**Background**

Mixed pallets in warehouses and factories are still built by hand, because cartons differ in size and the work moves from aisle to aisle. We make handling robots and sell them through dealers who fit the tools and commission them on site. They ask for a dual-arm mobile manipulator that drives to the goods, picks them up and sets them down on a pallet. We plan 100 a year.

**Goals**

- Each arm carries 15 kg at its tool flange, tool included, so 30 kg together.
- Each arm reaches at least 900 mm from shoulder to flange.
- The flanges work from 500 mm above the floor, pointing down ahead of the robot, to 2,800 mm.
- It drives in any direction and turns on the spot. On a clear straight run it does at least 3.5 m/s.
- It runs for 8 hours on a charge at 48 V and an average of 500 W. A second shift starts without waiting for a charger.

**Constraints**

- With its arms down it passes a doorway 800 mm wide. The base is at most 1,050 mm long over its fittings, and the robot travels no higher than 1,500 mm.
- It weighs at most 275 kg unladen, for goods lifts and mezzanine floors.
- Indoor floors may be 5 mm out of plane under the wheels. Loaded and without power, it must stand on a ramp of 1:12.
- People walk in the same aisles: ISO 3691-4 applies.
- The tool interface is ISO 9409-1-50-4-M6.
- A dealer's fitter must reach the main fuses without taking off the bodywork.

We have machining, sheet-metal and welding shops, electronics and final assembly, and regular suppliers of castings, forgings, plastics, rubber, extrusions, printed parts, coatings, circuit boards and drive components.

# The design

**What the loads ask for**

I give each arm 1,000 mm: 380 to the elbow, 420 to the wrist, 200 to the flange. Stretched level, 150 N x 1.0 m is 150 Nm at the shoulder. The arm's own weight adds about 50, so 200 Nm. The elbow holds 150 N x 0.62 m plus about 17, or 110 Nm, and the wrist about 32. Head, arms and load together come to an estimated 87 kg, which the lift must raise.

**Why the shoulders rise in two stages**

A fixed column under 1,500 mm puts the shoulder at 1,430 at best. Reaching 2,800 then takes an arm of 1.37 m, and the load alone gives 205 Nm at the shoulder instead of 150.

One telescopic stage of 500 mm needs the shoulder at 1,300 when down. At the top, the flange then reaches 2,800 only with the arm straight up, where it can set nothing down. With the hand pointing down at 500, the wrist hangs 600 below the shoulder, which leaves √(800² - 600²) = 529 mm forward. A higher shoulder, at 1,429 when down, gains reach at the top but leaves only √(800² - 729²) = 330 mm at the bottom, still over the base.

Two moving stages of 500 mm bring the shoulder down to 1,205, where the same sum gives 620 mm, about 275 ahead of the base. At the top the shoulder stands at 2,205, and a flange at 2,800 still reaches √(1,000² - 595²) = 804 mm forward.

**Getting 1,000 mm of lift from a 553 mm screw**

A ball screw pushes the square middle mast up. Two leaf chains over that mast raise the top mast twice as far, so the screw needs only half the stroke.

- The chains carry 87 kg x 9.81 / 2 = 427 N each, against a breaking load of 9 kN.
- The middle mast bears twice the head's load plus itself, about 1.9 kN. The motor gives 3.2 Nm x 2π / 0.005 m x 0.9 = 3.6 kN.
- At 3,000 rpm the middle mast moves at 250 mm/s and the head at 500.
- The sheave pin is worst where it leaves the push tube: 854 N x 76 mm = 65 Nm, or 163 MPa in 16 mm of 42CrMo4. The lift's full rated force doubles that.

The lower and top masts are one extrusion, used upright and upside down. Size 20 profile rails guide all three. Shims between carriages and masts take up the tolerances.

**Four wheels that go sideways and all touch**

Two driven wheels with castors cannot move sideways. Four steered wheels can, but they need eight drives and a pause to swivel. I take four mecanum wheels, 203 mm across, each with a 1 kW servo and 9:1 gearing. At 380 rpm they do 4.0 m/s. Accelerating 273 kg at 2 m/s² needs 546 N x 0.1015 m / 4 = 14 Nm a wheel before losses, against 20 rated.

Mecanum wheels steer only while all four bear. A stiff frame would lift one on an uneven floor, so the rear axle rocks by 3.4 mm at each wheel. That would weaken the robot against tipping sideways, so two hydraulic locks hold the axle whenever the column is up or the robot works. Their valves shut without current.

**Stopping without falling over**

A hard stop with the column up could tip so narrow a base. The wheel brakes therefore close in two stages: 0.75 Nm at each motor at once, about 1 m/s², and 2.25 Nm after 0.4 s. Once the robot drives only with the column down, the two stages stay in case that limit fails. The second stage gives 2.25 x 9 x 4 / 0.1015 = 800 N at the floor. The 1:12 ramp needs about 220.

A safety radar with 9 m range looks ahead through the plastic skirt. At 4 m/s its field is 8.3 m: the response, 4 m to stop, and a person walking toward it. In other directions the robot stays under 0.3 m/s.

**Fifteen joints from four sizes**

Each arm has seven axes, so that the elbow can move aside while the hand holds a carton. The column turns as well, which spares the base a manoeuvre at the pallet. Every joint has a frameless motor, a strain wave gear, a crossed roller bearing, a brake and a hollow shaft. Ordinary gearmotors on the joints' axes would fill their middle and leave the cables outside.

| Joint | Needs | Motor x ratio x 0.75 | Rated |
|---|---|---|---|
| J1, J2 | 200 Nm | 2.3 x 160 x 0.75 = 276 Nm | 250 |
| J3, J4 | 110 Nm | 1.45 x 120 x 0.75 = 130 Nm | 130 |
| J5, J6 | 32 Nm | 0.6 x 100 x 0.75 = 45 Nm | 45 |
| J7 | tool twist | 0.3 x 100 x 0.75 = 22.5 Nm | 20 |

The yaw uses the J1 size. A 30 kg load held out ahead has about 34 kg m² round the column, so 2 rad/s² takes 68 Nm plus the arms' share. A slewing ring, 240 mm across, takes the column's tipping moment. A shim sets the joint's height, so that its gear only turns.

**Links and skins at 100 a year**

- **Links:** tubes and housings are turned and knuckles milled, with no tooling to pay off. The three knuckles on pitch-joint outputs are 7075-T6 and reach round the bearing in two cheeks; the rest are 6061-T6.
- **Arm covers:** each ball splits into a dome and a collar, moulded in PC-ABS with 2 mm walls and 0.6° of draft, except the two shoulder collars, which are sintered in PA12. Most shapes serve both arms, so their moulds make 200 a year.
- **Head covers:** large and needed once, so sintered in PA12.
- **Base cover:** one thermoformed ABS piece with 3° of draft. A 5 mm sheet leaves about 2.7.
- **Column foot:** it blends a round collar into a rounded rectangle, so it is sand-cast in A356 with 5 mm walls and machined spigots.
- **Chassis:** laser-cut S235, welded. Its bearing seat and carrier bore are milled afterwards in one set-up, since welding moves them.

**Power and cables**

Two packs of 2.1 kWh slide out sideways behind steel doors and can be changed one at a time with power on. Together they give 4,200 Wh / 500 W = 8.4 hours.

Three 7 mm cables rise through a twist capsule, a liner in the yaw's bore and an energy chain of 60 mm radius. In the head they split, and each arm's cable runs from drive board to drive board through the hollow joints. Plugs in the knuckles let one joint be changed without pulling the whole cable.

Motors, gears, bearings, rails, screw, batteries, sensors and controllers are bought.

**Order of assembly and service**

Joints are built and wired on the bench. The chassis gets its rear axle, yaw joint, slewing ring, wheels and electronics, then the base cover. Turret, lower mast and lift drive follow, then the other masts, the foot, the chains and the column covers. The head plate comes next, then the arms, and the head cover last.

A hatch with four screws opens over fuses, contactors and computer. Two of the fuses lie about 10 mm under its ledge and are reached aslant.

**Check against the brief**

- 15 kg an arm, 30 kg together: met by the joints, and ahead at full reach. **Missed to the side:** tipping limits the robot to about 30 kg at 0.7 m, or 17 kg on stretched arms. The safety controller enforces it. For more, the robot must first turn its whole base toward the load, with the column down, which takes time and room at the pallet.
- Reach: met, 1,000 mm against 900.
- Flange from 500 to 2,800 mm: met; straight up it reaches 3,205.
- Any direction, turning on the spot, and 3.5 m/s ahead: met by calculation, 4.0 m/s with the column down. Raised or turned, it creeps at 0.3 m/s for now (see the floor below).
- 8 hours: met on paper with new packs, 5% in hand, still to be tested; missed with worn ones. At the usual 80% they give 6.7 hours, so each must hold 4,000 / 0.8 / 2 = 2,500 Wh, about 3 kg more; whether that fits the bay has to be worked out.
- Second shift without charging: met by changing packs.
- Doorway: met, 708 mm wide for 800. Base length: met, 914 mm over camera and stop button, of 1,050. Travel height: met, 1,276 mm of 1,500.
- Mass: met; 225 kg planned of the 275 allowed, though a sum of the pieces comes nearer 243.
- Floor 5 mm out of plane: met with the column down, 6.7 mm. With the axle locked, missed: creeping over such a floor can unload a wheel; to be tested. So it must drive only with the column down, the load ahead and the axle free, and lock at a standstill; from full height that costs at least 4 s a move. Ramp: met, 3.6 times the force.
- ISO 3691-4: speeds and radar field are laid out for it; to be tested.
- Tool flange: met, with four M6 on a 50 mm circle, a 31.5 mm centring bore and a 6 mm dowel hole. Fuses: met, with the slant noted above.

Some weak spots stay open. With a flange pointing sideways, the load's centre may lie only 90 mm beyond it before J5 or J6 is at its rating. The dealers must say how far out their tools hold a carton; for more than 90 mm, both need a larger size. The drive boards sense the ground side of the current shunt through the copper pour, which costs accuracy, so the shunt needs a sense trace of its own. Some covers have sharp inside corners, which must get radii before the moulds are cut.

Some sheet edges are left unbroken, and the lidar hood runs out to slivers of 0.28 mm. These edges can cut a hand, so every sheet edge must be broken and the hood's rim trimmed back until it is blunt.

Not yet in the model that follows:

- Before release: driving only with the axle free, the blunt edges, the sense traces, the covers' radii and, if the dealers' tools need them, larger J5 and J6.
- Also before release, unless the buyer, who has yet to be asked, lets them follow: turning the base for heavy side loads, and the larger packs.

design.py (build123d, millimetres) builds the pieces and their assembly, and ends with product, the parts list, where each made piece names the folder of its shop programs. Its other words: bodies: what moves as one, the first standing still; joins: how the copies of a body hold; joints: a tree, each at 0 in the pose drawn; stops: copies that meet at the end of a range; couples: gears, screws, belts and cables; followers: pushed along until they touch; rolls: how it runs on the floor; cables: drawn only; order: each copy with the way it comes from, and how far; show: about six seconds of the product at work; along: threaded on before the wire is fixed; yearly: how many are made in a year; spec: the ratings, loads, sizes and flows of such a product; drives: what moves each axis; tools: tool points with their payload. Part 1 of 6:

FILE: design.py
"""Dual-arm mobile manipulator: a mecanum base, a turning three-stage column and two seven-axis arms."""

import math
from collections import defaultdict
from functools import cache

from build123d import *


class Sizes:
    """A set of named sizes."""

    def __init__(self, **given):
        self.__dict__.update(given)


# ---- Fasteners and fits
PITCH = {2.5: 0.45, 3: 0.5, 4: 0.7, 5: 0.8, 6: 1, 8: 1.25, 12: 1.75}
CLEARANCE = {2.5: 2.9, 3: 3.4, 4: 4.5, 5: 5.5, 6: 6.6, 8: 9}
COUNTERBORE = {2.5: 5.5, 3: 6.5, 4: 7.5, 5: 9.5, 6: 11, 8: 14}
PRESS, BEARING_FIT, SLIP, LEAD_IN = 0.03, 0.012, 0.04, 0.4  # on the diameter; chamfer of spigots and seats
BEARING_SLIP = 0.02  # G6 seat of an outer ring that floats or is bonded
TAP_DEPTH = 12
DOWEL, DOWEL_LENGTH, PILOT = 4, 8, 2  # every output flange is centred in a recess and clocked by a dowel
DOWEL_HOLE = 4.05  # reamed; it takes an output's dowel, and leaves the centring to the recess

# ---- Base; the column stands on the origin and the robot faces -y
BASE_Y, BASE_LENGTH, BASE_WIDTH, BASE_CORNER = 82, 870, 586, 128  # at the deck
DECK_Z, SKIRT_Z, DECK_EDGE, BASE_WALL, BASE_DRAFT = 254, 35, 22, 2.7, 3  # the wall is what forming leaves of a sheet of 5
CHASSIS_Z, WELL_POST = 166, 43
WELL_D, WELL_Z, WELL_HOLE, WELL_EDGE, WELL_DRAFT = 360, CHASSIS_Z + WELL_POST + BASE_WALL, 272, 6, 5
SEAM_D, SEAM_WIDTH, SEAM_DEPTH = 452, 2, 0.8
FRONT_SEAM = [(146, -172), (172, -228), (214, -258)]
REAR_SEAM = [(160, 160), (160, 350), (190, 410)]
SERVICE_END, SERVICE_T, SERVICE_LEDGE = [(140, 380), (140, 465)], 3, 13  # the deck between the rear seams is a hatch
SERVICE_SCREWS = [(side * x, y) for side in (1, -1) for x, y in ((60, 225), (100, 458))]
ARCH_X, ARCH_Z, ARCH_NOSE_Z, DOOR_Z = 197, 209, 168, 160
WELL_SCREWS_D = 310
LIDAR_AT = [(-222, -238), (196, 450)]
LIDAR_D, LIDAR_BODY, LIDAR_RISE, LIDAR_Z = 52, 30, 20, 222
POD_AT, POD_FOOT, POD_TOP, POD_HEIGHT = (218, 404), (84, 70), (46, 30), 26
EYE_Z, EYE_FRONT_X, EYE_SIDE_Y, EYE_HOLE, EYE_FOOT, EYE_TIP, EYE_LENGTH = 214, -136, -170, 20, 34, 22, 13
PORT_TURN, PORT_TILT, PORT_D, PORT_WALL, BASE_STOP_X = 8, 45, 12, 4.25, -135  # the port lies on the deck's rounded edge, a little way round the corner
VENTS, VENT_D, VENT_PITCH, VENT_Z = range(2, 7), 10, 18, (186, 204)  # on each side of the main switch
PANEL_THREAD, PANEL_NUT, PANEL_PLAY = 22, 5, 0.3  # 22 mm panel fittings to IEC 60947-5-1
POST_AT = (100, 404)  # from the middle of the base

# ---- Chassis and batteries
CHASSIS_T, CHASSIS_HALF, CHASSIS_LENGTH = 10, 186, 846
BELLY_T, BELLY_HALF, BULKHEAD_T, BULKHEAD_GAP = 4, 296, 5, 444
BELLY_Z = SKIRT_Z + BELLY_T
CHEEK_LENGTH, CABLE_HOLE, MOTOR_CABLE_AT, HARNESS_AT, HARNESS_SLOT = 150, 20, (40, 76), (8, 250), (32, 88)
BATTERY_X, BATTERY_LENGTH, BATTERY_HEIGHT, DOOR_X, DOOR_T, EAR_T, CRUSH_GAP = 70, 384, 112, BELLY_HALF, 4, 4, 10
GUIDE, GUIDE_LENGTH, GUIDE_SCREWS = 20, 190, (25, 150)
SOCKET_Y, SOCKET_SIZE = BASE_Y, (24, 60, 36)  # in the middle of the pack, so that it mates in either bay
BOX_FLANGE, BOX_EAR = 3, 12
BOXES = {  # length, width, height
    "Wheel drive": (130, 100, 42), "Vision computer": (104, 104, 68), "Safety controller": (46, 90, 66), "Network switch": (46, 70, 36),
    "Converter": (46, 96, 32), "Contactor": (44, 44, 62), "Inertial unit": (26, 26, 14), "Brake resistor": (24, 110, 24), "Lift drive": (44, 28, 84),
    "Precharge relay": (46, 26, 24), "Radio stop receiver": (46, 36, 18), "Terminal block": (84, 44, 28)}
RADAR, RADAR_Y, RADAR_SCREWS_X, RADAR_CABLE_AT = (150, 42, 105), -319, 55, (140, -324)  # it looks ahead through the plastic skirt
CAPSULE_D, CAPSULE_HEIGHT, CAPSULE_HUB, CAPSULE_SCREWS_D = 130, 26, 30, 116  # the trunk's twist capsule, under the yaw joint
POWER_BOARD, POWER_BOARD_AT, BOARD_T, BOARD_INSET, POWER_STANDOFF = (120, 80), (102, 250), 1.6, 5, 10
POWER_PLUGS = {"right pack plus": (-50, -7.5), "right pack minus": (-50, -22), "left pack plus": (-50, 7.5), "left pack minus": (-50, 22),
               "converter": (-34, 32), "contactor in": (-13, 31), "contactor out": (5, 31), "rear wheels": (36, 32),
               "safety": (-36, -32), "stop": (-18, -32), "yaw": (3, -32), "trunk plus": (21, -33.2), "trunk minus": (21, 10), "front wheels": (40, -32)}
POWER_FUSES, FUSE_PEG = {name: (x + 2, math.copysign(16, y)) for name, (x, y) in POWER_PLUGS.items() if name in ("converter", "yaw", "trunk plus", "front wheels", "rear wheels")}, 2.4

# ---- Mecanum wheels
WHEEL_R, WHEEL_X, WHEELBASE, HUB_HALF = 101.5, 251, 674, 48
ROLLERS, ROLLER_R, ROLLER_END_R, ROLLER_HALF, ROLLER_ANGLE = 8, 20, 13.7, 48, 45  # the crown follows the wheel's circle from one roller to the next
ROLLER_CIRCLE = WHEEL_R - ROLLER_R
AXLE_D, AXLE_HALF = 10, 50
DISC_R, DISC_T, TAB_WIDTH, TAB_BEND, TAB_ROOT = 56, 4, 17, 4, 30
TAB_FLARE, TAB_RELIEF = 9, 7  # each tab is so much wider at its bend, which ends in a relief of this radius
HUB_D, HUB_SPIGOT, HUB_SCREWS_D, HUB_SEAT = 74, 44, 58, 62
WHEEL_SHAFT, KEY_WIDTH, KEY_TOP, KEY_LENGTH = 25, 8, 15.8, 40  # key DIN 6885 B 8 x 7
GEARBOX_D, GEARBOX_FLANGE, GEARBOX_SCREWS_D, GEARBOX_LENGTH, GEARBOX_RIM, WHEEL_RATIO = 86, 114, 100, 50, 6, 9
SERVO_D, WHEEL_MOTOR_LENGTH, SERVO_SHAFT = 78, 132, 16
WHEEL_BRAKE, BRAKE_DELAY = (0.75, 2.25), 0.4  # Nm at the motor: at once, and once the second stage has closed so many seconds later

# ---- The rear axle rocks 3.4 up and down at each wheel, so all four wheels bear on a floor that is 6.8 out of plane
ROCKER_HALF, ROCKER_HEIGHT, ROCKER_CHEEK, ROCKER_WINDOW, DECK_NOTCH = 66, 66, 104, (28, 9), (4, 70)
ROCK = round(math.degrees((CHASSIS_Z - CHASSIS_T - WHEEL_R - ROCKER_CHEEK / 2) / CHASSIS_HALF), 2)
PIVOT_D, PIVOT_THREAD, PIVOT_SHOULDER, PIVOT_BUSH, PIVOT_FLANGE, PIVOT_PLAY, PIVOT_LUG = 16, 12, 20, 18, 1, 0.2, 44
PIVOT_SHIM = 3  # on each side, made up from 0.5 to 5.5 to suit the two weldments
PIVOT_GAP = PIVOT_SHIM + PIVOT_PLAY + PIVOT_FLANGE  # from the rocker to each lug
# Two hydraulic locks stand on the deck; their sprung plungers follow the front beam, and without current their valves shut the oil in
LOCK_X, LOCK_D, LOCK_HEIGHT, LOCK_FLANGE, LOCK_SCREWS_X, LOCK_NOSE, LOCK_STROKE = 150, 26, 42, (58, 26, 6), 21, 20, 4  # the stroke each way
PLUNGER_D, PISTON, PISTON_Z = 14, (20, 8), 10

# ---- Yaw bearing and turret
SLEW_D, SLEW_RACE, SLEW_BORE, SLEW_OUTER_SCREWS, SLEW_INNER_SCREWS = 240, 204, 165, 222, 184
SLEW_HEIGHT, SLEW_SEAT, SLEW_RECESS, SHIM_T = 32, 22, 1, 0.5
SLEW_Z = CHASSIS_Z - SLEW_RECESS
YAW_Z, TURRET_Z = SLEW_Z + SLEW_HEIGHT + PILOT, 215
CARRIER_D, CARRIER_BORE, CARRIER_SCREWS_D, CARRIER_FLOOR, CARRIER_FLANGE, CARRIER_RIM = 130, 116, 146, 14, 161, 8
CARRIER_PLAY, SLEW_PLAY = 0.16, 0.4  # the ring has the more, so that it can always find the joint's axis before it is tightened
LIFT_DRIVE_Y = -94  # behind the foot's hatch, its plugs on its two free sides
LINER, LINER_FLANGE, LINER_PLAY, LINER_GRIP, LINER_DOG = (16, 18.6), 2, 0.4, 12, 4  # bore and outside; how far it reaches into the capsule

# ---- Column
COLLAR_D, COLLAR_BORE, COLLAR_Z = 257, 241, 264
FOOT_Z, FOOT_WALL, FOOT_SPIGOT, SPIGOT_WALL = 412, 5, 24, 4
FOOT_ROWS = [(COLLAR_Z, 250, 250, 123), (295, 250, 250, 122), (325, 250, 244, 116), (355, 250, 222, 94), (385, 250, 188, 64), (FOOT_Z, 250, 172, 48)]  # z, width, depth, corner
HATCH_X, HATCH_Z, HATCH_WALL, HATCH_GROOVE = (31, 71), 378, 1.6, (6, 3, 0.6)  # the nail groove: how far under the top, how wide, how deep
FOOT_SEAM = [(70, COLLAR_Z), (70, 345), (92, 380), (112, 393), (120, FOOT_Z + 1)]
COVER_T, COVER_STEP, LOWER_SECTION = 1.5, 4, (250, 172, 48)  # each tube's weld is dressed flat on a sizing mandrel
LOWER_TOP, SLEEVE_Z, SLEEVE_TOP, COVER_SCREW_X, COVER_SCREW_EDGE = 1030, 552, 1170, 58, 12
SLEEVE_SCREWS_AT = SLEEVE_TOP - COVER_SCREW_EDGE - SLEEVE_Z
STROKE, RAISED = 500, 50  # of each stage, and how far each stands above its lowest
MAST_LENGTH, MAST_INNER, MAST_FLANGE, MAST_TIP, MAST_BACK, MAST_WEB = 808, 81, 14, 10, 77, 7
MAST_LIP, MAST_CORNER, MAST_BOSS, MAST_STOCK, MAST_SEAT, SEAT_RADIUS = (71, 28), (84, 62), (74, 60), 1, (282, 56), 10  # the seat's length and its reach in y
MAST_CABLE_HOLE, LOW_CABLES = 10, [(k * 12.4, 9) for k in range(-1, 4)]  # x and z of the cables through the web: the trunk in, then the lift drive's two
SLANT_HOLE, SLANT, HIGH_CABLES, TERMINALS_Z = 16, 22, [(k * 19, 124) for k in (-1, 0, 1)], 78  # the trunk goes back in aslant, over its terminal block
MAST_SCREWS, MAST_DOWELS = [(side * x, y) for side in (1, -1) for x, y in ((83, 19), (82, 65))], [(88, 42), (-88, 42)]
DOWEL_SLOT = (6, DOWEL + SLIP, 5)  # length, width, depth; a mast's first dowel goes into a reamed hole and its second into this slot, which points at the hole
CORE_HALF, CORE_WALL, CORE_PAD, CORE_Z, CORE_LENGTH = 51, 5, 10, 232 + RAISED, 802  # the middle mast
CORE_SCREWS = [(x * (CORE_HALF - CORE_PAD / 2), y * (CORE_HALF - CORE_PAD / 2)) for x in (1, -1) for y in (1, -1)]
RAIL_Y, RAIL_START, RAIL_LENGTH, RAIL_WIDTH, RAIL_HEIGHT, RAIL_PITCH = 32, 21, 760, 20, 17.5, 60  # size 20 profile rail
RAIL_HOLES, RAIL_EDGE = [20 + RAIL_PITCH * k for k in range(13)], 5  # each rail lies against a milled ridge of this width
BLOCK_LENGTH, BLOCK_WIDTH, BLOCK_HOLES, BLOCK_AT = 76, 44, (32, 36), (48, 232)
BUFFER, GLIDE, GLIDE_AT, GLIDE_X = (16, 36, 10), (70, 15, 2), (5, 55), 40
OVERRUN = 3  # the top stage's buffers stand further apart, so that the lift's own end the travel and the chains stay taut
BUFFER_AT = {y: (RAIL_START - BUFFER[0] / 2 - more, RAIL_START + RAIL_LENGTH + BUFFER[0] / 2 + more) for y, more in ((RAIL_Y, 0), (-RAIL_Y, OVERRUN))}
SHEAVE_AT, SHEAVE_X, SHEAVE_TREAD, SHEAVE_D, SHEAVE_WIDTH, PIN_D, PIN_END, ANCHOR_AT = 784, 100, 48, 60, 12, 16, 12, 140  # the tread is five pitches across
CHAIN_WIDTH, CHAIN_HEIGHT, CHAIN_PIN, CHAIN_PIN_AT = 7, 7.7, 3.6, 5  # leaf chain AL322, pitch 9.525, which breaks at 9 kN and carries 0.45
SHEAVE_R = (SHEAVE_TREAD + CHAIN_HEIGHT) / 2  # to the chain's pins
ADJUSTER, ADJUSTER_Y, ADJUSTER_SCREWS, ADJUSTER_SEAT = (22, 40, 40), 34, [(42, -10), (42, 10)], 13.5
BOLT_EYE, BOLT_LENGTH, BOLT_RISE, NUT_M8, SLACK_SWITCH, SLACK_AT = 18, 80, 14, 6.8, (22, 26, 17), (48, 760)
KEEPER, KEEPER_FOOT, KEEPER_PLAY, KEEPER_SCREWS = (26, 64, 6), 10, 1.5, [(120, 16), (120, -16)]  # the play is over the chain's back
LID_T, HEAD_HOLE, TRUNK_D, TRUNK_PITCH = 6, 20, 7, 7.5
# The trunk's three cables lie side by side in an energy chain that runs over the core as the leaf chains do, at a radius of 8.6 diameters
LOOP_R, LOOP_CREST, LOOP_END, LOOP_SECTION, LOOP_SLOT, LOOP_NOTCH, LOOP_POCKET, LOOP_CORNER = (CORE_HALF + MAST_BACK - MAST_WEB) / 2, 758, 590, (30, 15), 36, 34, (76, 10), 6
RISER_X, CLIP, CLIP_EAR, CLIP_Z, LOOP_BRACKET, LOOP_EARS = 58.5, (12, 26), 20, (200, 400), 30, [(0, 21), (0, -21)]
STAND_D, STAND_BORE, STAND_FOOT, STAND_SCREWS_D, STAND_T, STAND_HEIGHT = 88, 80, 112, 100, 8, 185
LIFT_MOTOR_LENGTH, LIFT_PILOT, LIFT_SCREWS_D, THRUST_HEIGHT, THRUST_BEARING = 160, 50, 66, 52, (17, 40, 17.5)
CAP_T, CAP_SCREWS_D, LOCK_NUT = 5, 74, (28, 5)
BALL_SCREW_D, BALL_SCREW_LEAD, BALL_SCREW_LENGTH, NUT_Z, NUT_D, NUT_FLANGE, NUT_SCREWS_D = 25, 5, 553, 462 + RAISED, 40, 63, 51
PUSH_TUBE_D, PUSH_TUBE_BORE, PUSH_TUBE_LENGTH, NUT_SEAT, SPACER_TUBE = 60, 38, 557, 32, (18, 0.8)
STEADY_LENGTH, STEADY_LAND, STEADY_MOUTH, STEADY_RELIEF, STEADY_FLANGE = 175, 70, 3, 26, (42, 2)
STEADY_PLAY, STEADY_FLOAT = 0.2, 0.3  # on the ball screw, and in the push tube
COUPLING_AT, CLAMP_SCREWS, CLAMP_SEAT, KEY_HOLE, STAND_NOTCH = 6.5, [(11.5, 5.5), (11.5, 24.5)], 4, 12, (50, 16)

# ---- Head
SHOULDER_X, SHOULDER_Y, SHOULDER_Z, TUBE_R, HEAD_WALL = 285, -24, 1305, 71, 2
HEAD_SEAM, TUBE_END, TUBE_RING, SEAM_GAP = 87, 169, 187, 0.5
HEAD_PLATE_Z, HEAD_PLATE_T, TONGUE_HALF = 1151, 19, 70
NECK_ROWS = [(SLEEVE_TOP, 266, 188, 56, 0), (1200, 266, 188, 56, 0), (1228, 266, 186, 57, -1), (1248, 262, 158, 60, -12), (1268, 248, 104, 50, -24)]  # z, width, depth, corner, y
NECK_BLEND = 14
WINDOW, WINDOW_T, WINDOW_TILT, WINDOW_R, LENSES, LENS_D = (146, 19), 2, 27, 69.5, (-59, 0, 59), 13
CAMERA, CAMERA_R, CAMERA_SCREW_X = (136, 18, 12), 63, 30
LIGHT, LIGHT_Z, LIGHT_T = (143, 15), 1222, 3
CROWN, CROWN_DROP = (156, 44), 6
STOP_Z, STOP_HOLE, STOP_PAD, STOP_WALL = 1204, PANEL_THREAD + PANEL_PLAY, 2.5, 6.5
MOUNT_T, MOUNT_R, MOUNT_FOOT, MOUNT_SCREWS_Y, MOUNT_COVER_SCREWS = 20, 66, 40, (-28, 0, 28), [(-22, -102), (8, -102)]
GUSSET, GUSSET_T, GUSSET_TIP, GUSSET_Y, GUSSET_FOOT_SCREWS, GUSSET_BACK_SCREWS = (54, 76), 16, 22, 26, (14, 40), (43, 67)
JUNCTION_BOARD, JUNCTION_AT, JUNCTION_STANDOFF = (140, 44), (0, -62), 45
JUNCTION_PLUGS = {"left arm": (-50, 15), "inertial unit": (-32, 15), "front camera": (-17, 15), "stop": (-2, 15), "trunk plus": (13, 15), "trunk minus": (30, 15), "right arm": (50, 15),
                  "left arm signals": (-50, -6), "rear camera": (-36, -6), "right arm signals": (50, -6), "trunk signals": (8, 4)}
JUNCTION_FUSES = {"left arm": (-44, 4), "right arm": (44, 4)}

# ---- Arms
UPPER_ARM, FOREARM, WRIST = 380, 420, 200
SPLAY, FLEXION, FLEXION_MOST = 1, 86, 120
J1_X, J3_AT, J5_AT, J7_AT = 172, 250, 330, 168  # output faces
ARM_R, WRIST_R, SKIN, SPLIT_GAP = 66, 58, 2, 0.5
FOREARM_SEAM, WRIST_SEAM, UPPER_SEAM, UPPER_RING, HAND_R = 321, 148, 283, 117, (40, 39)
FOREARM_R, SLEEVE_RING, SLEEVE_GROOVE = (58, 50), 17, 0.5  # a fine ring runs so far over the upper sleeve's lower end
PARTING, DRAFT, LUG_D, INSERT_D, INSERT_LENGTH = SPLIT_GAP + SKIN, 0.6, 12, 5, 8  # of the moulded covers
SENSOR_D, SENSOR_T, SENSOR_SPIGOT, SENSOR_SCREWS_D, TOOL_SOCKET = 66, 20, 16, 46, 11
TOOL_D, TOOL_SCREWS_D, TOOL_BORE, TOOL_DOWEL, TOOL_NECK = 63, 50, 31.5, 6, 60  # ISO 9409-1-50-4-M6

# ---- Joint units: z runs from the output face into the joint
PLATE_T, POST_HEIGHT, FOIL_T, RIM_BORE, SEAL, RING_TOP = 4, 5.5, 0.1, 60.6, (2, 3), 4.2  # the shaft seal's section; the encoder rings' face over the brake
# Drive boards: diameter, bore, screw circle, radius of the leads' pads; outside of the output encoder's ring, inside and outside of the motor's
LARGE_BOARD = Sizes(d=72, bore=23, screws=66, pad_r=28.5, output_ring=44, motor_ring=(46.5, 51))
SMALL_BOARD = Sizes(d=52, bore=15, screws=46, pad_r=22.5, output_ring=29, motor_ring=(33, 38.5))
POST_ANGLES, BRAKE_ANGLES, LEAD_ANGLE, LEAD_HOLE, GAUGE_LEAD = (30, 150, 270), (90, 210, 330), 300, 6, 1.5
# A board has no room for a 30 A plug: two leads are soldered into it, each under a moulded foot, with two cores of 1.25 mm2 a pole
FOOT, FOOT_R, FOOT_AXIS, BRAKE_PADS_ANGLE = (8, 10, 6), 16, 4.2, 0
CORE_HOLE, CORE_HOLES = 1.6, [(-FOOT_R - x, y) for y in (3.3, -3.3) for x in (2.5, 5.5)]
FOOT_TURNS = (0, -90)  # the lead along the link, and the one through the bore
WAVE_GAP, WAVES, WAVE_SQUEEZE = 1, 4, 0.2  # the wave spring behind the rear rotor bearing
RING_SEAT = 1  # the rotor shaft stands so far out of the brake
OUTPUT_ANGLES = range(30, 360, 60)
SHAFT_FLAT, DRIVE_SLOT = 1, 5  # a flat drives the wave generator, and two slots the brake's disc


def joint_size(**given):
    """A joint size with the heights of its stack worked out."""
    g = Sizes(**given)
    g.mount = g.gear + PLATE_T + g.collar
    g.split = g.mount - SKIN - 2 * SPLIT_GAP
    g.stator_z = g.gear + PLATE_T + 3
    g.rotor_z = g.stator_z + (g.stator[2] - g.stack) / 2
    g.front_z, g.rear_z = g.gear + PLATE_T - 1, g.stator_z + g.stator[2] + 1
    g.end = g.rear_z + g.rear[2] + WAVE_GAP
    g.board_z = g.end + g.brake[1] + POST_HEIGHT
    g.hub, g.seat, g.tail = g.front[0] + 2, (g.front[0] + g.rear[0]) / 2, g.rear[0] - 1
    g.pilot, g.tube, g.journal = g.cup + 10, g.board_z + BOARD_T, g.bore - 0.6
    g.board = LARGE_BOARD if g.barrel > LARGE_BOARD.d else SMALL_BOARD
    g.brake_screws, g.cam, g.rpm = g.brake[0] - 8, g.gear - g.face - 2, g.ratio * g.speed // 6
    g.lead_r = min((g.stator[0] + g.stator[1]) / 4, g.board.pad_r + 3)
    g.ring_angles = [(k + 0.5) * 360 / g.ring[0] for k in range(g.ring[0])]
    return g


# ring: count, thread, circle, length of the screws round the gear; out: thread, circle, length of those in the output flange; wave: thickness and free height of the wave spring
# rated is at most motor_nm x ratio x 0.75. With 15 kg on the stretched arm, J1 and J2 hold 200 Nm, J3 and J4 110, J5 and J6 32.
# The 15 kg may lie 90 beyond a flange that points sideways, and any way under one that points down.
S32 = joint_size(name=32, ratio=160, flange=112, nose=92, output=70, cup=82, race=17, face=35, gear=48, collar=8, ring=(8, 5, 103, 35), out=(8, 54, 16), bore=21,
                 stator=(85, 57, 37), stack=23, barrel=91, front=(30, 42, 7), rear=(25, 37, 7), preload=100, wave=(0.45, 1.8), brake=(74, 15, 3), cable=6,
                 motor_nm=2.3, brake_nm=3.2, rated=250, peak=450, speed=120, gear_grams=1900, motor_grams=620, brake_grams=330)
S25 = joint_size(name=25, ratio=120, flange=92, nose=74, output=54, cup=64, race=14, face=27, gear=38, collar=8, ring=(8, 4, 83, 30), out=(6, 42, 12), bore=16,
                 stator=(69, 46, 27), stack=18, barrel=74, front=(25, 37, 7), rear=(20, 32, 7), preload=80, wave=(0.4, 1.6), brake=(60, 11, 3), cable=6,
                 motor_nm=1.45, brake_nm=2, rated=130, peak=200, speed=150, gear_grams=1000, motor_grams=350, brake_grams=170)
S20 = joint_size(name=20, ratio=100, flange=76, nose=61, output=42, cup=51, race=11, face=22, gear=32, collar=9, ring=(6, 3, 68, 30), out=(4, 32, 10), bore=13,
                 stator=(50, 34, 23), stack=14, barrel=56, front=(20, 27, 4), rear=(17, 26, 5), preload=40, wave=(0.3, 1.5), brake=(52, 9, 2.5), cable=4,
                 motor_nm=0.6, brake_nm=0.8, rated=45, peak=105, speed=180, gear_grams=560, motor_grams=140, brake_grams=100)
S17 = joint_size(name=17, ratio=100, flange=68, nose=54, output=42, cup=43, race=10, face=20, gear=29, collar=6, ring=(6, 3, 61, 25), out=(4, 32, 10), bore=13,
                 stator=(50, 34, 17), stack=8, barrel=55, front=(20, 27, 4), rear=(17, 26, 5), preload=40, wave=(0.3, 1.5), brake=(52, 9, 2.5), cable=4,
                 motor_nm=0.3, brake_nm=0.8, rated=20, peak=45, speed=180, gear_grams=400, motor_grams=90, brake_grams=100)

# ---- Links. A knuckle's pitch axis is z and its link runs along x; it lies on the +z side of the split ball.
# A tube holds a twist joint at one end; its other end has a pilot (diameter), and screws (thread, circle, length, angles from +z).
UPPER_TUBE = Sizes(joint=S25, pilot=94, d=98, screws=(5, 84, 16, (0, 35, 135, 180, 225, 325)))
FORE_TUBE = Sizes(joint=S20, pilot=76, d=80, screws=(5, 66, 16, (60, 120, 180, 240, 300)))
WRIST_TUBE = Sizes(joint=S17, pilot=71, d=74, screws=(4, 63, 16, (0, 45, 135, 180, 225, 315)))
TUBE_WALL, TUBE_RIM, SLEEVE_LIP, KNUCKLE_FILLET, KNUCKLE_BORE, CABLE_WINDOW, RING_WINDOW = 3.5, 16, 3, 8.5, 20, 11, 14
SHOULDER_FLATS, SHOULDER_STEP, SHOULDER_STEP_Z = 90, 5, 14  # across its flange, which is so much thinner below this height, to clear the collar's slanted ledge
ROOT_RADIUS, NECK_LAND, SPOT_FACE = 4, 11, (9.5, 4)  # of an output knuckle: its loaded corner, the flat before its flange, the seats of its dome
# The leads of two joints meet in each knuckle's window, in two mated pairs side by side: length, width and thickness of each, and the length over the solder cups
XT60 = Sizes(piece="Link plug", power=(24, 16, 8.2), signals=(25, 8, 7), length=32)
XT30 = Sizes(piece="Small link plug", power=(17, 10.2, 5.2), signals=(14, 7.8, 4.2), length=21)
PLUG_PAD, LEAD_SLOPE = 1.4, 20  # the lead runs on from the plugs at this slope
# face: where the link's next part bears; t: flange; r: its radius; half: of the neck; ledge and rim: of the cover; slant: of the ledge; lugs: its screws (x, y)
# On an output: its back falls from x = brow to the height root at the flange; flank is the line (y, z) of its bevels, out to the cheeks beside the bearing
SHOULDER = Sizes(joint=S32, on=S32, face=SHOULDER_X - J1_X, t=15, r=66, half=30, plate=17, seat=5, under=31, ledge=81.5, slant=16.5, rim=SHOULDER_X - TUBE_END - 1, lugs=(68, 17),
                 brow=48, root=52, flank=((24, 74), (38, 65)))
UPPER = Sizes(joint=S32, on=UPPER_TUBE, face=128, t=8, r=54, half=36, plate=26, ledge=93, slant=0, rim=129.5, lugs=(72, 24))
ELBOW = Sizes(joint=S25, on=UPPER_TUBE, face=93, t=7, r=54, half=34, plate=22, ledge=78, slant=0, rim=UPPER_ARM - UPPER_SEAM - 1, lugs=(62, 24))
FORE = Sizes(joint=S25, on=FORE_TUBE, face=124, t=8, r=53, half=22, plate=12, seat=4, under=26, ledge=80, slant=0, rim=125.5, lugs=(66, 12.5),
             brow=34, root=42, flank=((14, 59), (30, 52)))
CUFF = Sizes(joint=S20, on=S20, face=FOREARM - J5_AT, t=10, r=40, half=16, plate=9, seat=4, under=18, ledge=68, slant=0, rim=FOREARM - FOREARM_SEAM - 1, lugs=(56, 10.5),
             brow=32, root=30, flank=((12, 51), (25, 44)))
HAND = Sizes(joint=S20, on=WRIST_TUBE, face=74, t=7, r=40, half=26, plate=14, ledge=60, slant=0, rim=75.5, lugs=(49, 17))
# Plugs: the kind, the x at which the lead turns down, how far it then runs straight, and its slope
SHOULDER.plug, UPPER.plug, ELBOW.plug = (XT60, 59, 0, 90), (XT60, 46, 27, 55), (XT60, 41, 0, 66)
FORE.plug, CUFF.plug, HAND.plug = (XT60, 46, 0, 65), (XT30, 44, 0, 76), (XT30, 30, 10, 64)
# Sculpted covers: x along the link, half width across it, half depth along the pitch axis
SHOULDER.rows = [(0, 69, 88), (30, 70, 86), (60, TUBE_R, 80), (90, TUBE_R, 73), (SHOULDER.rim, TUBE_R, TUBE_R)]
UPPER.rows = [(0, 68.5, 82), (30, 68, 80), (65, 67, 74), (100, ARM_R, 68), (UPPER.rim, ARM_R, ARM_R)]
CUFF.rows = [(0, WRIST_R, WRIST_R), (15, 55.5, 57.5), (32, 49, 56.5), (50, 41, 55), (66, 37.5, 53.5), (82, 43.5, 52), (CUFF.rim, FOREARM_R[1], FOREARM_R[1])]
# Round covers: the ball's radius, and the place and radius of the link's end
ELBOW.ball, ELBOW.line = ARM_R, [(ELBOW.rim, ARM_R)]
FORE.ball, FORE.line = ARM_R, [(FORE.rim, FOREARM_R[0])]
HAND.ball, HAND.line = WRIST_R, [(HAND.rim, 47)]


# ======== Features, used inside BuildPart ========

def polar(d, angles):
    return [(d / 2 * math.cos(math.radians(a)), d / 2 * math.sin(math.radians(a))) for a in angles]


def corners(x, y):
    return [(x, y), (-x, y), (-x, -y), (x, -y)]


def broken(points):
    """An outline in which a third number chamfers that corner."""
    out = []
    for before, point, after in zip(points[-1:] + points[:-1], points, points[1:] + points[:1]):
        here = Vector(point[:2])
        out += [tuple(here + (Vector(other[:2]) - here).normalized() * point[2])[:2] for other in (before, after)] if len(point) > 2 else [point]
    return out


def spin(profile, mode=Mode.ADD, at=Plane.XY):
    """Revolves (radius, height) points about the plane's normal."""
    with BuildSketch(Plane(at.origin, at.x_dir, -at.y_dir)) as section:
        Polygon(*broken(profile), align=None)
    revolve(section.sketch, Axis(at.origin, at.z_dir), mode=mode)


def ring(inner, outer, start, end, mode=Mode.ADD, at=Plane.XY):
    spin([(inner / 2, start), (outer / 2, start), (outer / 2, end), (inner / 2, end)], mode, at)


def rods(points, d, start, end, at=Plane.XY, mode=Mode.ADD):
    with BuildSketch(at.offset(start)) as circles:
        with Locations(*points):
            Circle(d / 2)
    extrude(circles.sketch, end - start, dir=at.z_dir, mode=mode)


def holes(points, d, start, end, at=Plane.XY):
    rods(points, d, start, end, at, Mode.SUBTRACT)


def prism(outline, start, end, at=Plane.XY, mode=Mode.ADD):
    with BuildSketch(at.offset(start)) as shape:
        Polygon(*outline, align=None)
    extrude(shape.sketch, end - start, dir=at.z_dir, mode=mode)


def pad(length, width, start, end, centre=(0, 0), r=0, at=Plane.XY, mode=Mode.ADD):
    """A rectangle with corners of radius r, extruded; r of half its smaller side makes it a slot."""
    with BuildSketch(at.offset(start)) as shape:
        with Locations(centre):
            if r >= min(length, width) / 2:
                SlotOverall(max(length, width), min(length, width), rotation=90 * (width > length))
            elif r:
                RectangleRounded(length, width, r)
            else:
                Rectangle(length, width)
    extrude(shape.sketch, end - start, dir=at.z_dir, mode=mode)


def block(x, y, z, mode=Mode.ADD):
    pad(x[1] - x[0], y[1] - y[0], *z, centre=(sum(x) / 2, sum(y) / 2), mode=mode)


def tower(rows, wall=0, mode=Mode.ADD):
    """Lofts upward through rounded rectangles (z, width, depth, corner, y), each less the wall."""
    sections = []
    for z, width, depth, corner, *y in rows:
        with BuildSketch(Plane.XY.offset(z)) as section:
            with Locations((0, sum(y))):
                RectangleRounded(width - 2 * wall, depth - 2 * wall, corner - wall)
        sections.append(section.sketch)
    loft(sections, mode=mode)


CUT, KEEP = Mode.SUBTRACT, Mode.INTERSECT
FAR = 1000
ALL = (-FAR, FAR)
ENDWISE = Plane((0, 0, 0), (0, 0, 1), (1, 0, 0))  # looks along a link; its x is the knuckle's z
FRONT = Plane.XZ  # x and z, with its normal toward -y
CENTRE = [(0, 0)]


# ======== Arm covers: each ball in a dome and a collar ========

def sculpted_skin(rows, wall):
    """Half an ellipsoid round the pitch axis that flows into the link through the rows."""
    _, width, depth = rows[0]
    nose = [(-(width - wall) * math.cos(a), (width - wall) * math.sin(a), (depth - wall) * math.sin(a)) for a in map(math.radians, (4, 12, 24, 38, 55, 73))]
    rest = [(x, across - wall, deep - wall) for x, across, deep in rows]
    sections = []
    for x, across, deep in nose + rest:
        sections.append(Face(Wire([Edge.make_ellipse(deep, across, ENDWISE.offset(x))])))
    with BuildPart() as skin:
        loft(sections)
    return skin.part


def round_skin(r, line, wall):
    """A ball that runs on a tangent into the link's cone."""
    (x, end), = line
    lean = math.asin(r / math.hypot(x, end)) - math.atan2(end, x)
    r, end = r - wall, end - wall
    tangent = (r * math.sin(lean), r * math.cos(lean))
    with BuildPart() as skin:
        with BuildSketch(Plane.XZ.rotated((180, 0, 0))):
            with BuildLine():
                ThreePointArc((-r, 0), polar(2 * r, [135])[0], tangent)
                Polyline(tangent, (x, end), (x, 0), (-r, 0))
            make_face()
        revolve(axis=Axis.X)
    return skin.part


@cache
def cover_skin(k, wall):
    return sculpted_skin(k.rows, wall) if hasattr(k, "rows") else round_skin(k.ball, k.line, wall)


def beyond(*limits):
    """Cuts away what lies beyond all of the planes, each given by its normal and its distance from the origin."""
    with BuildPart(mode=Mode.PRIVATE) as corner:
        for n, (normal, distance) in enumerate(limits):
            way = Vector(normal).normalized()
            pad(FAR, FAR, 0, FAR / 2, at=Plane(way * distance, z_dir=way), mode=KEEP if n else Mode.ADD)
    add(corner.part, mode=CUT)


def leaning(angle, side):
    """The normal of a drafted wall that faces this way in the split plane; side is 1 on a dome, -1 on a collar."""
    return (*polar(2, [angle])[0], side * math.tan(math.radians(DRAFT)))


def half_ball(k, wall, side):
    """The skin at a depth, on the dome's or the collar's side of the parting."""
    under = ((0, 0, -1), -SPLIT_GAP - wall)
    with BuildPart() as solid:
        add(cover_skin(k, wall))
        beyond(((0, 0, -side), -PARTING - 0.2 if side > 0 else PARTING))
        beyond((leaning(0, side), k.rim - 0.1))
        if side < 0:
            beyond(under, (leaning(180 - k.slant, side), -k.ledge * math.cos(math.radians(k.slant)) - wall))
        if k is FORE:  # room for the upper arm at full flexion
            flank, ledge = (leaning(270 - FLEXION_MOST, side), -ARM_R - 1.5 - wall), (leaning(180 - FLEXION_MOST, side), ELBOW.ledge - 1.5 - wall)
            beyond(flank, ledge)
            if side < 0:
                beyond(flank, under)
        if k in (SHOULDER, UPPER) and not wall:
            r, groove = (TUBE_R, SHOULDER_X - TUBE_RING) if k is SHOULDER else (ARM_R + 0.2, UPPER_RING)
            spin([(r - 0.7, groove), (r + 2, groove - 2), (r + 2, groove + 2)], CUT, ENDWISE)
    return solid.part


def pegs(points, d, start, end, mode=Mode.ADD, draft=DRAFT):
    """Drafted pins or bosses, of diameter d at the start."""
    for x, y in points:
        spin([(0, start), (d / 2, start), (d / 2 + abs(end - start) * math.tan(math.radians(draft)), end), (0, end)], mode, Plane((x, y, 0)))


def dome_points(k):
    return polar(k.joint.out[1], (120, 240))


def lug_points(k):
    x, y = k.lugs
    return [(x, y), (x, -y)]


def on_output(k):
    return hasattr(k, "under")


def lug_height(k):
    """Where the collar's bosses meet the knuckle."""
    return k.under if on_output(k) else PARTING + SPLIT_GAP + SKIN


def plate_top(k):
    return k.plate + (k.joint.split if on_output(k) else k.joint.mount - k.joint.split)


def dome_seat(k):
    return plate_top(k) - SPOT_FACE[1] * on_output(k)


@cache
def dome_form(k):
    """Outer and inner skin, bosses and holes. On a joint's output the dome is screwed on from outside; over a housing, from the collar into inserts."""
    top, pins = dome_seat(k), None
    with BuildPart() as bosses:
        pegs(dome_points(k) if on_output(k) else lug_points(k), 9, top, 100)
        if not on_output(k):
            holes(lug_points(k), INSERT_D, top, top + INSERT_LENGTH + 1)
            pegs(lug_points(k), INSERT_D - 0.2, top + INSERT_LENGTH + 1, 100, CUT, -DRAFT)
        add(cover_skin(k, SKIN / 2), mode=KEEP)
    if on_output(k):
        with BuildPart() as pins:
            rods(dome_points(k), CLEARANCE[3], top, top + SKIN)
            pegs(dome_points(k), 6.2, top + SKIN, 100)
    return Sizes(outer=half_ball(k, 0, 1), inner=half_ball(k, SKIN, 1), bosses=bosses.part, pins=pins and pins.part)


@cache
def collar_form(k):
    """The flat of the split ball, the ledge behind the other half and the trough round the link."""
    top = lug_height(k)
    with BuildPart() as bosses:
        pegs(lug_points(k), LUG_D, top, PARTING - 1)
    with BuildPart() as pins:
        rods(lug_points(k), CLEARANCE[4], top - SKIN, top)
        pegs(lug_points(k), LUG_D - 2 * SKIN, top - SKIN, 0)
        rods(CENTRE, k.joint.flange + 3, 0, PARTING)
    return Sizes(outer=half_ball(k, 0, -1), inner=half_ball(k, SKIN, -1), bosses=bosses.part, pins=pins.part)


def moulding(form, mirrored=False):
    with BuildPart() as cover:
        add(form.outer)
        add(form.inner, mode=CUT)
        add(form.bosses)
        if form.pins:
            add(form.pins, mode=CUT)
    return other_hand(cover.part) if mirrored else cover.part


def other_hand(part):
    with BuildPart() as mirrored:
        add(part)
        mirror(about=Plane.XZ, mode=Mode.REPLACE)
    return mirrored.part


def make_shoulder_dome():
    return moulding(dome_form(SHOULDER))


def make_shoulder_collar_left():
    return moulding(collar_form(SHOULDER))


def make_shoulder_collar_right():
    return moulding(collar_form(SHOULDER), mirrored=True)


def make_upper_arm_dome():
    return moulding(dome_form(UPPER))


def make_upper_arm_collar():
    return moulding(collar_form(UPPER))


def make_elbow_dome():
    return moulding(dome_form(ELBOW))


def make_elbow_collar():
    return moulding(collar_form(ELBOW))


def make_forearm_dome_right():
    return moulding(dome_form(FORE))


def make_forearm_dome_left():
    return moulding(dome_form(FORE), mirrored=True)


def make_forearm_collar_right():
    return moulding(collar_form(FORE))


def make_forearm_collar_left():
    return moulding(collar_form(FORE), mirrored=True)


def make_cuff_dome():
    return moulding(dome_form(CUFF))


def make_cuff_collar():
    return moulding(collar_form(CUFF))


def make_wrist_dome():
    return moulding(dome_form(HAND))


def make_wrist_collar():
    return moulding(collar_form(HAND))


def cone_lines(k, end, radii):
    """Outer and inner line (radius, z) of a sleeve that narrows away from its knuckle."""
    (near, far), length = radii, end - k.face - PILOT
    return [(near, 0), (far, length - 0.5), (far - 0.5, length), (far - SKIN, length)], [(near - SKIN, 0), (far - SKIN, length)]


UPPER_LENGTH, UPPER_LIP = UPPER_SEAM - UPPER.face - PILOT, UPPER_TUBE.pilot / 2 + 0.2
UPPER_GROOVE = [(ARM_R - SLEEVE_GROOVE * (k == 0), UPPER_LENGTH - SLEEVE_RING + 2 * k * SLEEVE_GROOVE) for k in (-1, 0, 1)]
UPPER_LINES = ([(UPPER_LIP, 0), (ARM_R - 0.5, 0), (ARM_R, 0.5), *UPPER_GROOVE, (ARM_R, UPPER_LENGTH - 0.5), (ARM_R - 0.5, UPPER_LENGTH)],
               [(UPPER_LIP, 0), (UPPER_LIP, SLEEVE_LIP), (ARM_R - 3.1, SLEEVE_LIP), (ARM_R - 1.6, UPPER_LENGTH)])
FORE_LINES, WRIST_LINES = cone_lines(FORE, FOREARM_SEAM, FOREARM_R), cone_lines(HAND, WRIST_SEAM, (HAND.line[0][1], HAND_R[0]))
HAND_BACK, HAND_END, HAND_LIP = WRIST_SEAM + 1 - J7_AT - SENSOR_T, WRIST - J7_AT - SENSOR_T - 1, TOOL_NECK / 2 + 0.2  # from the force sensor's face
HAND_LINES = ([(HAND_R[0], HAND_BACK), (HAND_R[1], HAND_END - 1), (HAND_R[1] - 1, HAND_END), (HAND_R[1] - SKIN, HAND_END), (HAND_R[1] - SKIN - 0.2, SLEEVE_LIP), (HAND_LIP, SLEEVE_LIP), (HAND_LIP, 0)],
              [(HAND_R[0] - SKIN, HAND_BACK), (HAND_R[1] - SKIN, 0), (HAND_LIP, 0)])


def sleeve(lines):
    outer, inner = lines
    with BuildPart() as cover:
        spin(outer + [point for point in reversed(inner) if point not in outer])
    return cover.part

def sleeve_ring(k, lines):
    """Bonded into the wide end of a cone; like the upper sleeve's lip, it is shut in between the knuckle's flange and the tube's shoulder."""
    (near, _), (far, length) = lines[1]
    with BuildPart() as lip:
        ring(k.on.pilot + 0.4, round(2 * (near + (far - near) * SLEEVE_LIP / length) - 0.1, 1), 0, SLEEVE_LIP)
    return lip.part


def make_upper_arm_sleeve():
    return sleeve(UPPER_LINES)


def make_forearm_sleeve():
    return sleeve(FORE_LINES)


def make_wrist_sleeve():
    return sleeve(WRIST_LINES)


def make_hand_ring():
    return sleeve(HAND_LINES)


def make_forearm_sleeve_ring():
    return sleeve_ring(FORE, FORE_LINES)


def make_wrist_sleeve_ring():
    return sleeve_ring(HAND, WRIST_LINES)


# ======== Head covers ========

def shoulder_plane(tilt, out):
    """A plane that faces away from the shoulder axis; tilt 0 looks forward, 90 down."""
    way = Vector(0, -math.cos(math.radians(tilt)), -math.sin(math.radians(tilt)))
    return Plane(Vector(0, SHOULDER_Y, SHOULDER_Z) + way * out, (1, 0, 0), way)


WINDOW_TILTS = (WINDOW_TILT, 180)
NECK_FRONT = NECK_ROWS[0][2] / 2
HEAD_COVER_SCREWS = [(SHOULDER_Y + y, SHOULDER_Z + z) for y, z in MOUNT_COVER_SCREWS]


@cache
def head_skin(wall):
    with BuildPart() as skin:
        tower(NECK_ROWS, wall)
        rods([(SHOULDER_Y, SHOULDER_Z)], 2 * (TUBE_R - wall), -TUBE_END, TUBE_END, Plane.YZ)
        fillet(skin.edges(Select.NEW), NECK_BLEND + wall)
        pad(CROWN[0] + 2 * wall, FAR, SHOULDER_Z + TUBE_R - CROWN_DROP - wall, 2 * FAR, mode=CUT)
    return skin.part


@cache
def head_shell():
    with BuildPart() as shell:
        add(head_skin(0))
        add(head_skin(HEAD_WALL), mode=CUT)
    return shell.part


def make_head_cover():
    """The middle of the shoulder tube with the neck; its tongues go behind the sleeve and share its screws."""
    with BuildPart() as cover:
        add(head_shell())
        block((-HEAD_SEAM + SEAM_GAP, HEAD_SEAM - SEAM_GAP), ALL, (0, 2 * FAR), KEEP)
        for side in (1, -1):
            pad(2 * TONGUE_HALF, 3, HEAD_PLATE_Z, SLEEVE_TOP + 8, (0, side * (NECK_FRONT - COVER_T - 1.5)))
        holes([(x, SLEEVE_TOP - COVER_SCREW_EDGE) for x in (COVER_SCREW_X, -COVER_SCREW_X)], CLEARANCE[5], -FAR, FAR, FRONT)
        for tilt in WINDOW_TILTS:
            at = shoulder_plane(tilt, 0)
            pad(WINDOW[0] + 6, WINDOW[1] + 6, CAMERA_R, WINDOW_R, r=6, at=at)
            pad(WINDOW[0] + 0.4, WINDOW[1] + 0.4, WINDOW_R - WINDOW_T, FAR, r=4, at=at, mode=CUT)
            holes([(x, 0) for x in LENSES], LENS_D + 0.6, CAMERA_R, WINDOW_R, at)
            holes([(x, 0) for x in (CAMERA_SCREW_X, -CAMERA_SCREW_X)], CLEARANCE[3], CAMERA_R, WINDOW_R, at)
            holes([(x, 0) for x in (CAMERA_SCREW_X, -CAMERA_SCREW_X)], 6.2, CAMERA_R + 2, WINDOW_R, at)
        pad(LIGHT[0] + 6, LIGHT[1] + 6, NECK_FRONT - LIGHT_T - 2, NECK_FRONT - 1.5, (0, LIGHT_Z), FAR, FRONT)
        pad(LIGHT[0] + 0.4, LIGHT[1] + 0.4, NECK_FRONT - LIGHT_T, FAR, (0, LIGHT_Z), FAR, FRONT, CUT)
        pad(LIGHT[0] - 5, LIGHT[1] - 5, NECK_FRONT - 10, FAR, (0, LIGHT_Z), FAR, FRONT, CUT)
        rods([(0, STOP_Z)], 44, STOP_WALL - STOP_PAD - NECK_FRONT, -NECK_FRONT - STOP_PAD, FRONT)
        holes([(0, STOP_Z)], STOP_HOLE, 10 - NECK_FRONT, -FAR, FRONT)
    return cover.part


def make_tube_cover_right():
    """One end of the shoulder tube with that corner of the neck."""
    face = J1_X - S32.mount
    with BuildPart() as bosses:
        rods(HEAD_COVER_SCREWS, 12, face, FAR, Plane.YZ)
        add(head_skin(HEAD_WALL / 2), mode=KEEP)
    with BuildPart() as cover:
        add(head_shell())
        block((HEAD_SEAM + SEAM_GAP, FAR), ALL, (0, 2 * FAR), KEEP)
        add(bosses.part)
        holes(HEAD_COVER_SCREWS, CLEARANCE[4], face, FAR, Plane.YZ)
        holes(HEAD_COVER_SCREWS, 8.2, face + 3, FAR, Plane.YZ)
    return cover.part


def make_tube_cover_left():
    with BuildPart() as cover:
        add(make_tube_cover_right())
        mirror(about=Plane.YZ, mode=Mode.REPLACE)
    return cover.part


def make_camera_window():
    with BuildPart() as window:
        pad(*WINDOW, 0, WINDOW_T, r=4)
        holes([(x, 0) for x in LENSES], LENS_D + 0.6, 0, WINDOW_T)
    return window.part


def make_light_strip():
    with BuildPart() as strip:
        pad(*LIGHT, 0, LIGHT_T, r=FAR)
    return strip.part


def make_crown_panel():
    with BuildPart() as panel:
        pad(CROWN[0] - 2, CROWN[1], 0, LIGHT_T, r=8)
    return panel.part


# ======== Column covers ========

def cover_section(stage, less=0):
    """Width, depth and corner of the lower (0), middle (1) or top (2) cover."""
    grow = stage * COVER_STEP - less
    return LOWER_SECTION[0] + 2 * grow, LOWER_SECTION[1] + 2 * grow, LOWER_SECTION[2] + grow


def column_cover(stage, length, screws_at=None):
    with BuildPart() as cover:
        for less, mode in ((0, Mode.ADD), (COVER_T, CUT)):
            width, depth, corner = cover_section(stage, less)
            pad(width, depth, 0, length, r=corner, mode=mode)
        if screws_at:
            holes([(x, screws_at) for x in (COVER_SCREW_X, -COVER_SCREW_X)], CLEARANCE[5], -FAR, FAR, FRONT)
    return cover.part


def make_lower_cover():
    return column_cover(0, LOWER_TOP - FOOT_Z, COVER_SCREW_EDGE)


def make_middle_cover():
    return column_cover(1, CORE_Z + CORE_LENGTH + LID_T - SLEEVE_Z)


def make_column_sleeve():
    return column_cover(2, SLEEVE_TOP - SEAM_GAP - SLEEVE_Z, SLEEVE_SCREWS_AT)


@cache
def foot_layer(outer, inner):
    """The part of the foot's wall between two depths under its skin."""
    with BuildPart() as layer:
        tower(FOOT_ROWS, outer)
        tower(FOOT_ROWS, inner, CUT)
    return layer.part


def hatch_patch(outer, inner, margin):
    with BuildPart() as patch:
        add(foot_layer(outer, inner))
        block((HATCH_X[0] - margin, HATCH_X[1] + margin), (-FAR, 0), (0, HATCH_Z + margin), KEEP)
    return patch.part


FOOT_SCREW_Z = COLLAR_Z - 8
HATCH_WAY = Vector(*polar(2, [math.degrees(math.asin(sum(HATCH_X) / FOOT_ROWS[0][1])) - 90])[0])
HATCH_SCREW = Plane(HATCH_WAY * FOOT_ROWS[0][1] / 2 + Vector(0, 0, COLLAR_Z + 8), (0, 0, 1), HATCH_WAY)
FOOT_SCREWS, FOOT_BOTTOM, FOOT_TOP = [(x, FOOT_Z + COVER_SCREW_EDGE) for x in (COVER_SCREW_X, -COVER_SCREW_X)], COLLAR_Z - 16, FOOT_Z + FOOT_SPIGOT
HATCH_OPENING, HATCH_CENTRE = (HATCH_X[1] - HATCH_X[0] - 10, HATCH_Z - COLLAR_Z - 32), (sum(HATCH_X) / 2, (HATCH_Z + COLLAR_Z) / 2)


def foot_skin():
    with BuildPart() as seams:
        for side in (1, -1):
            line = [(side * x, z) for x, z in FOOT_SEAM]
            prism(line + [(x + side * 0.9, z - 0.6) for x, z in reversed(line)], *((-FAR, FAR) if side < 0 else (-FAR, 0)), FRONT)
        add(foot_layer(-1, SEAM_GAP), mode=KEEP)
    with BuildPart() as skin:
        tower(FOOT_ROWS)
        add(seams.part, mode=CUT)
        add(hatch_patch(-1, 2, SEAM_GAP), mode=CUT)
    return skin.part


def foot_hollow(beyond_ends=0):
    """What the core leaves free."""
    width, depth, corner = cover_section(0, COVER_T + 0.2 + SPIGOT_WALL)
    with BuildPart() as hollow:
        tower(FOOT_ROWS, FOOT_WALL)
        block(ALL, ALL, (COLLAR_Z + 4, FOOT_Z - 6), KEEP)
        add(hatch_patch(1, FOOT_WALL + 1.5, 4), mode=CUT)
        pad(width, depth, FOOT_Z - 6, FOOT_TOP + beyond_ends, r=corner)
        rods(CENTRE, COLLAR_BORE - 2 * SPIGOT_WALL - 1, FOOT_BOTTOM - beyond_ends, COLLAR_Z + 4)
        for side in (1, -1):
            holes(FOOT_SCREWS, 13, side * (MAST_BACK + 1.3), side * FAR, FRONT)
        holes([(0, FOOT_SCREW_Z)], 9, -FAR, 8 - COLLAR_BORE / 2, FRONT)
        holes(CENTRE, 9, -10, 0, HATCH_SCREW)
    return hollow.part


def make_column_foot():
    """Cast; it narrows from the round collar into the lower cover, and has a machined spigot for each."""
    width, depth, corner = cover_section(0, COVER_T + 0.2)
    with BuildPart() as foot:
        add(foot_skin())
        pad(width, depth, FOOT_Z, FOOT_TOP, r=corner)
        rods(CENTRE, COLLAR_BORE - 0.4, FOOT_BOTTOM, COLLAR_Z)
        add(foot_hollow(), mode=CUT)
        holes(FOOT_SCREWS, 5, -FAR, FAR, FRONT)
        holes([(0, FOOT_SCREW_Z)], 3, -FAR, 0, FRONT)
        holes(CENTRE, 3, -11, 0, HATCH_SCREW)
        pad(*HATCH_OPENING, 0, FAR, HATCH_CENTRE, 6, FRONT, CUT)
    return foot.part


def make_foot_hatch():
    """It stands clear of the cast recess but for a pad behind its screw."""
    below, width, depth = HATCH_GROOVE
    with BuildPart() as groove:
        add(hatch_patch(-1, depth, 1))
        block(ALL, ALL, (HATCH_Z - below - width, HATCH_Z - below), KEEP)
    with BuildPart() as seat:
        add(hatch_patch(HATCH_WALL / 2, 1.9, 0))
        rods(CENTRE, 10, -3, 3, HATCH_SCREW, KEEP)
    with BuildPart() as hatch:
        add(hatch_patch(0, HATCH_WALL, 0))
        add(seat.part)
        add(groove.part, mode=CUT)
        holes(CENTRE, CLEARANCE[3], -3, 0, HATCH_SCREW)
        holes(CENTRE, 6.2, 0, 3, HATCH_SCREW)
    return hatch.part


# ======== Base covers ========

def base_size(z, wall=0):
    """Width, length and corner of the base at a height."""
    grow = (DECK_Z - z) * math.tan(math.radians(BASE_DRAFT)) - wall
    return BASE_WIDTH + 2 * grow, BASE_LENGTH + 2 * grow, BASE_CORNER + grow


def base_skin(wall, bottom=SKIRT_Z):
    """The solid under the cover's outer face (wall 0) or inner face, with the well for the column."""
    top, floor = DECK_Z - wall, WELL_Z - wall
    lean = math.tan(math.radians(WELL_DRAFT))
    with BuildPart() as skin:
        with BuildSketch(Plane.XY.offset(bottom)):
            with Locations((0, BASE_Y)):
                RectangleRounded(*base_size(bottom, wall))
        extrude(amount=top - bottom, taper=BASE_DRAFT)
        fillet(skin.edges().group_by(Axis.Z)[-1], DECK_EDGE - wall)
        mouth = WELL_D / 2 + wall
        spin([(0, floor), (mouth - (top - floor) * lean, floor), (mouth, top), (0, top)], CUT)
        rims = [e for e in skin.edges().filter_by(GeomType.CIRCLE) if abs(e.radius - mouth) < 6]
        fillet(max(rims, key=lambda e: e.radius), WELL_EDGE - wall)
        fillet(min(rims, key=lambda e: e.radius), WELL_EDGE + wall)
    return skin.part


def arch_sketch():
    """The side's cut-out (y, z) over both wheels and the battery door."""
    axle = WHEELBASE / 2
    half = [(axle + 150, 0), (axle + 150, ARCH_NOSE_Z), (axle + 98, ARCH_NOSE_Z), (axle + 32, ARCH_Z), (axle - 42, ARCH_Z), (axle - 96, DOOR_Z)]
    with BuildSketch(Plane.YZ) as arch:
        Polygon(*[(BASE_Y + y, z) for y, z in half], *[(BASE_Y - y, z) for y, z in reversed(half)], align=None)
        fillet(arch.vertices().filter_by(lambda v: v.Y > ARCH_Z - 1), 30)
    return arch.sketch


def skirt_plane(facing, along, z):
    """On the skirt's outer face; facing is the way out, along the place across it."""
    out, (width, length, _) = Vector(facing), base_size(z)
    point = Vector(out.X * width / 2, along, z) if out.X else Vector(along, BASE_Y + out.Y * length / 2, z)
    return Plane(point, Vector(0, 0, 1).cross(out), out + Vector(0, 0, math.tan(math.radians(BASE_DRAFT))))


EYES = [skirt_plane((0, -1, 0), EYE_FRONT_X, EYE_Z), skirt_plane((1, 0, 0), EYE_SIDE_Y, EYE_Z), skirt_plane((-1, 0, 0), 2 * BASE_Y - EYE_SIDE_Y, EYE_Z),
        skirt_plane((0, 1, 0), -EYE_FRONT_X, EYE_Z)]
VENT_PLANES = [skirt_plane((0, 1, 0), side * k * VENT_PITCH, z) for z in VENT_Z for side in (1, -1) for k in VENTS]
PORT_OUT = Vector(0, -1, 0).rotate(Axis.Z, -PORT_TURN)
PORT_WAY = PORT_OUT * math.sin(math.radians(PORT_TILT)) + Vector(0, 0, math.cos(math.radians(PORT_TILT)))
PORT_REACH = BASE_CORNER - DECK_EDGE * math.tan(math.radians(45 - BASE_DRAFT / 2))  # from the corner's centre to that of the rounded edge
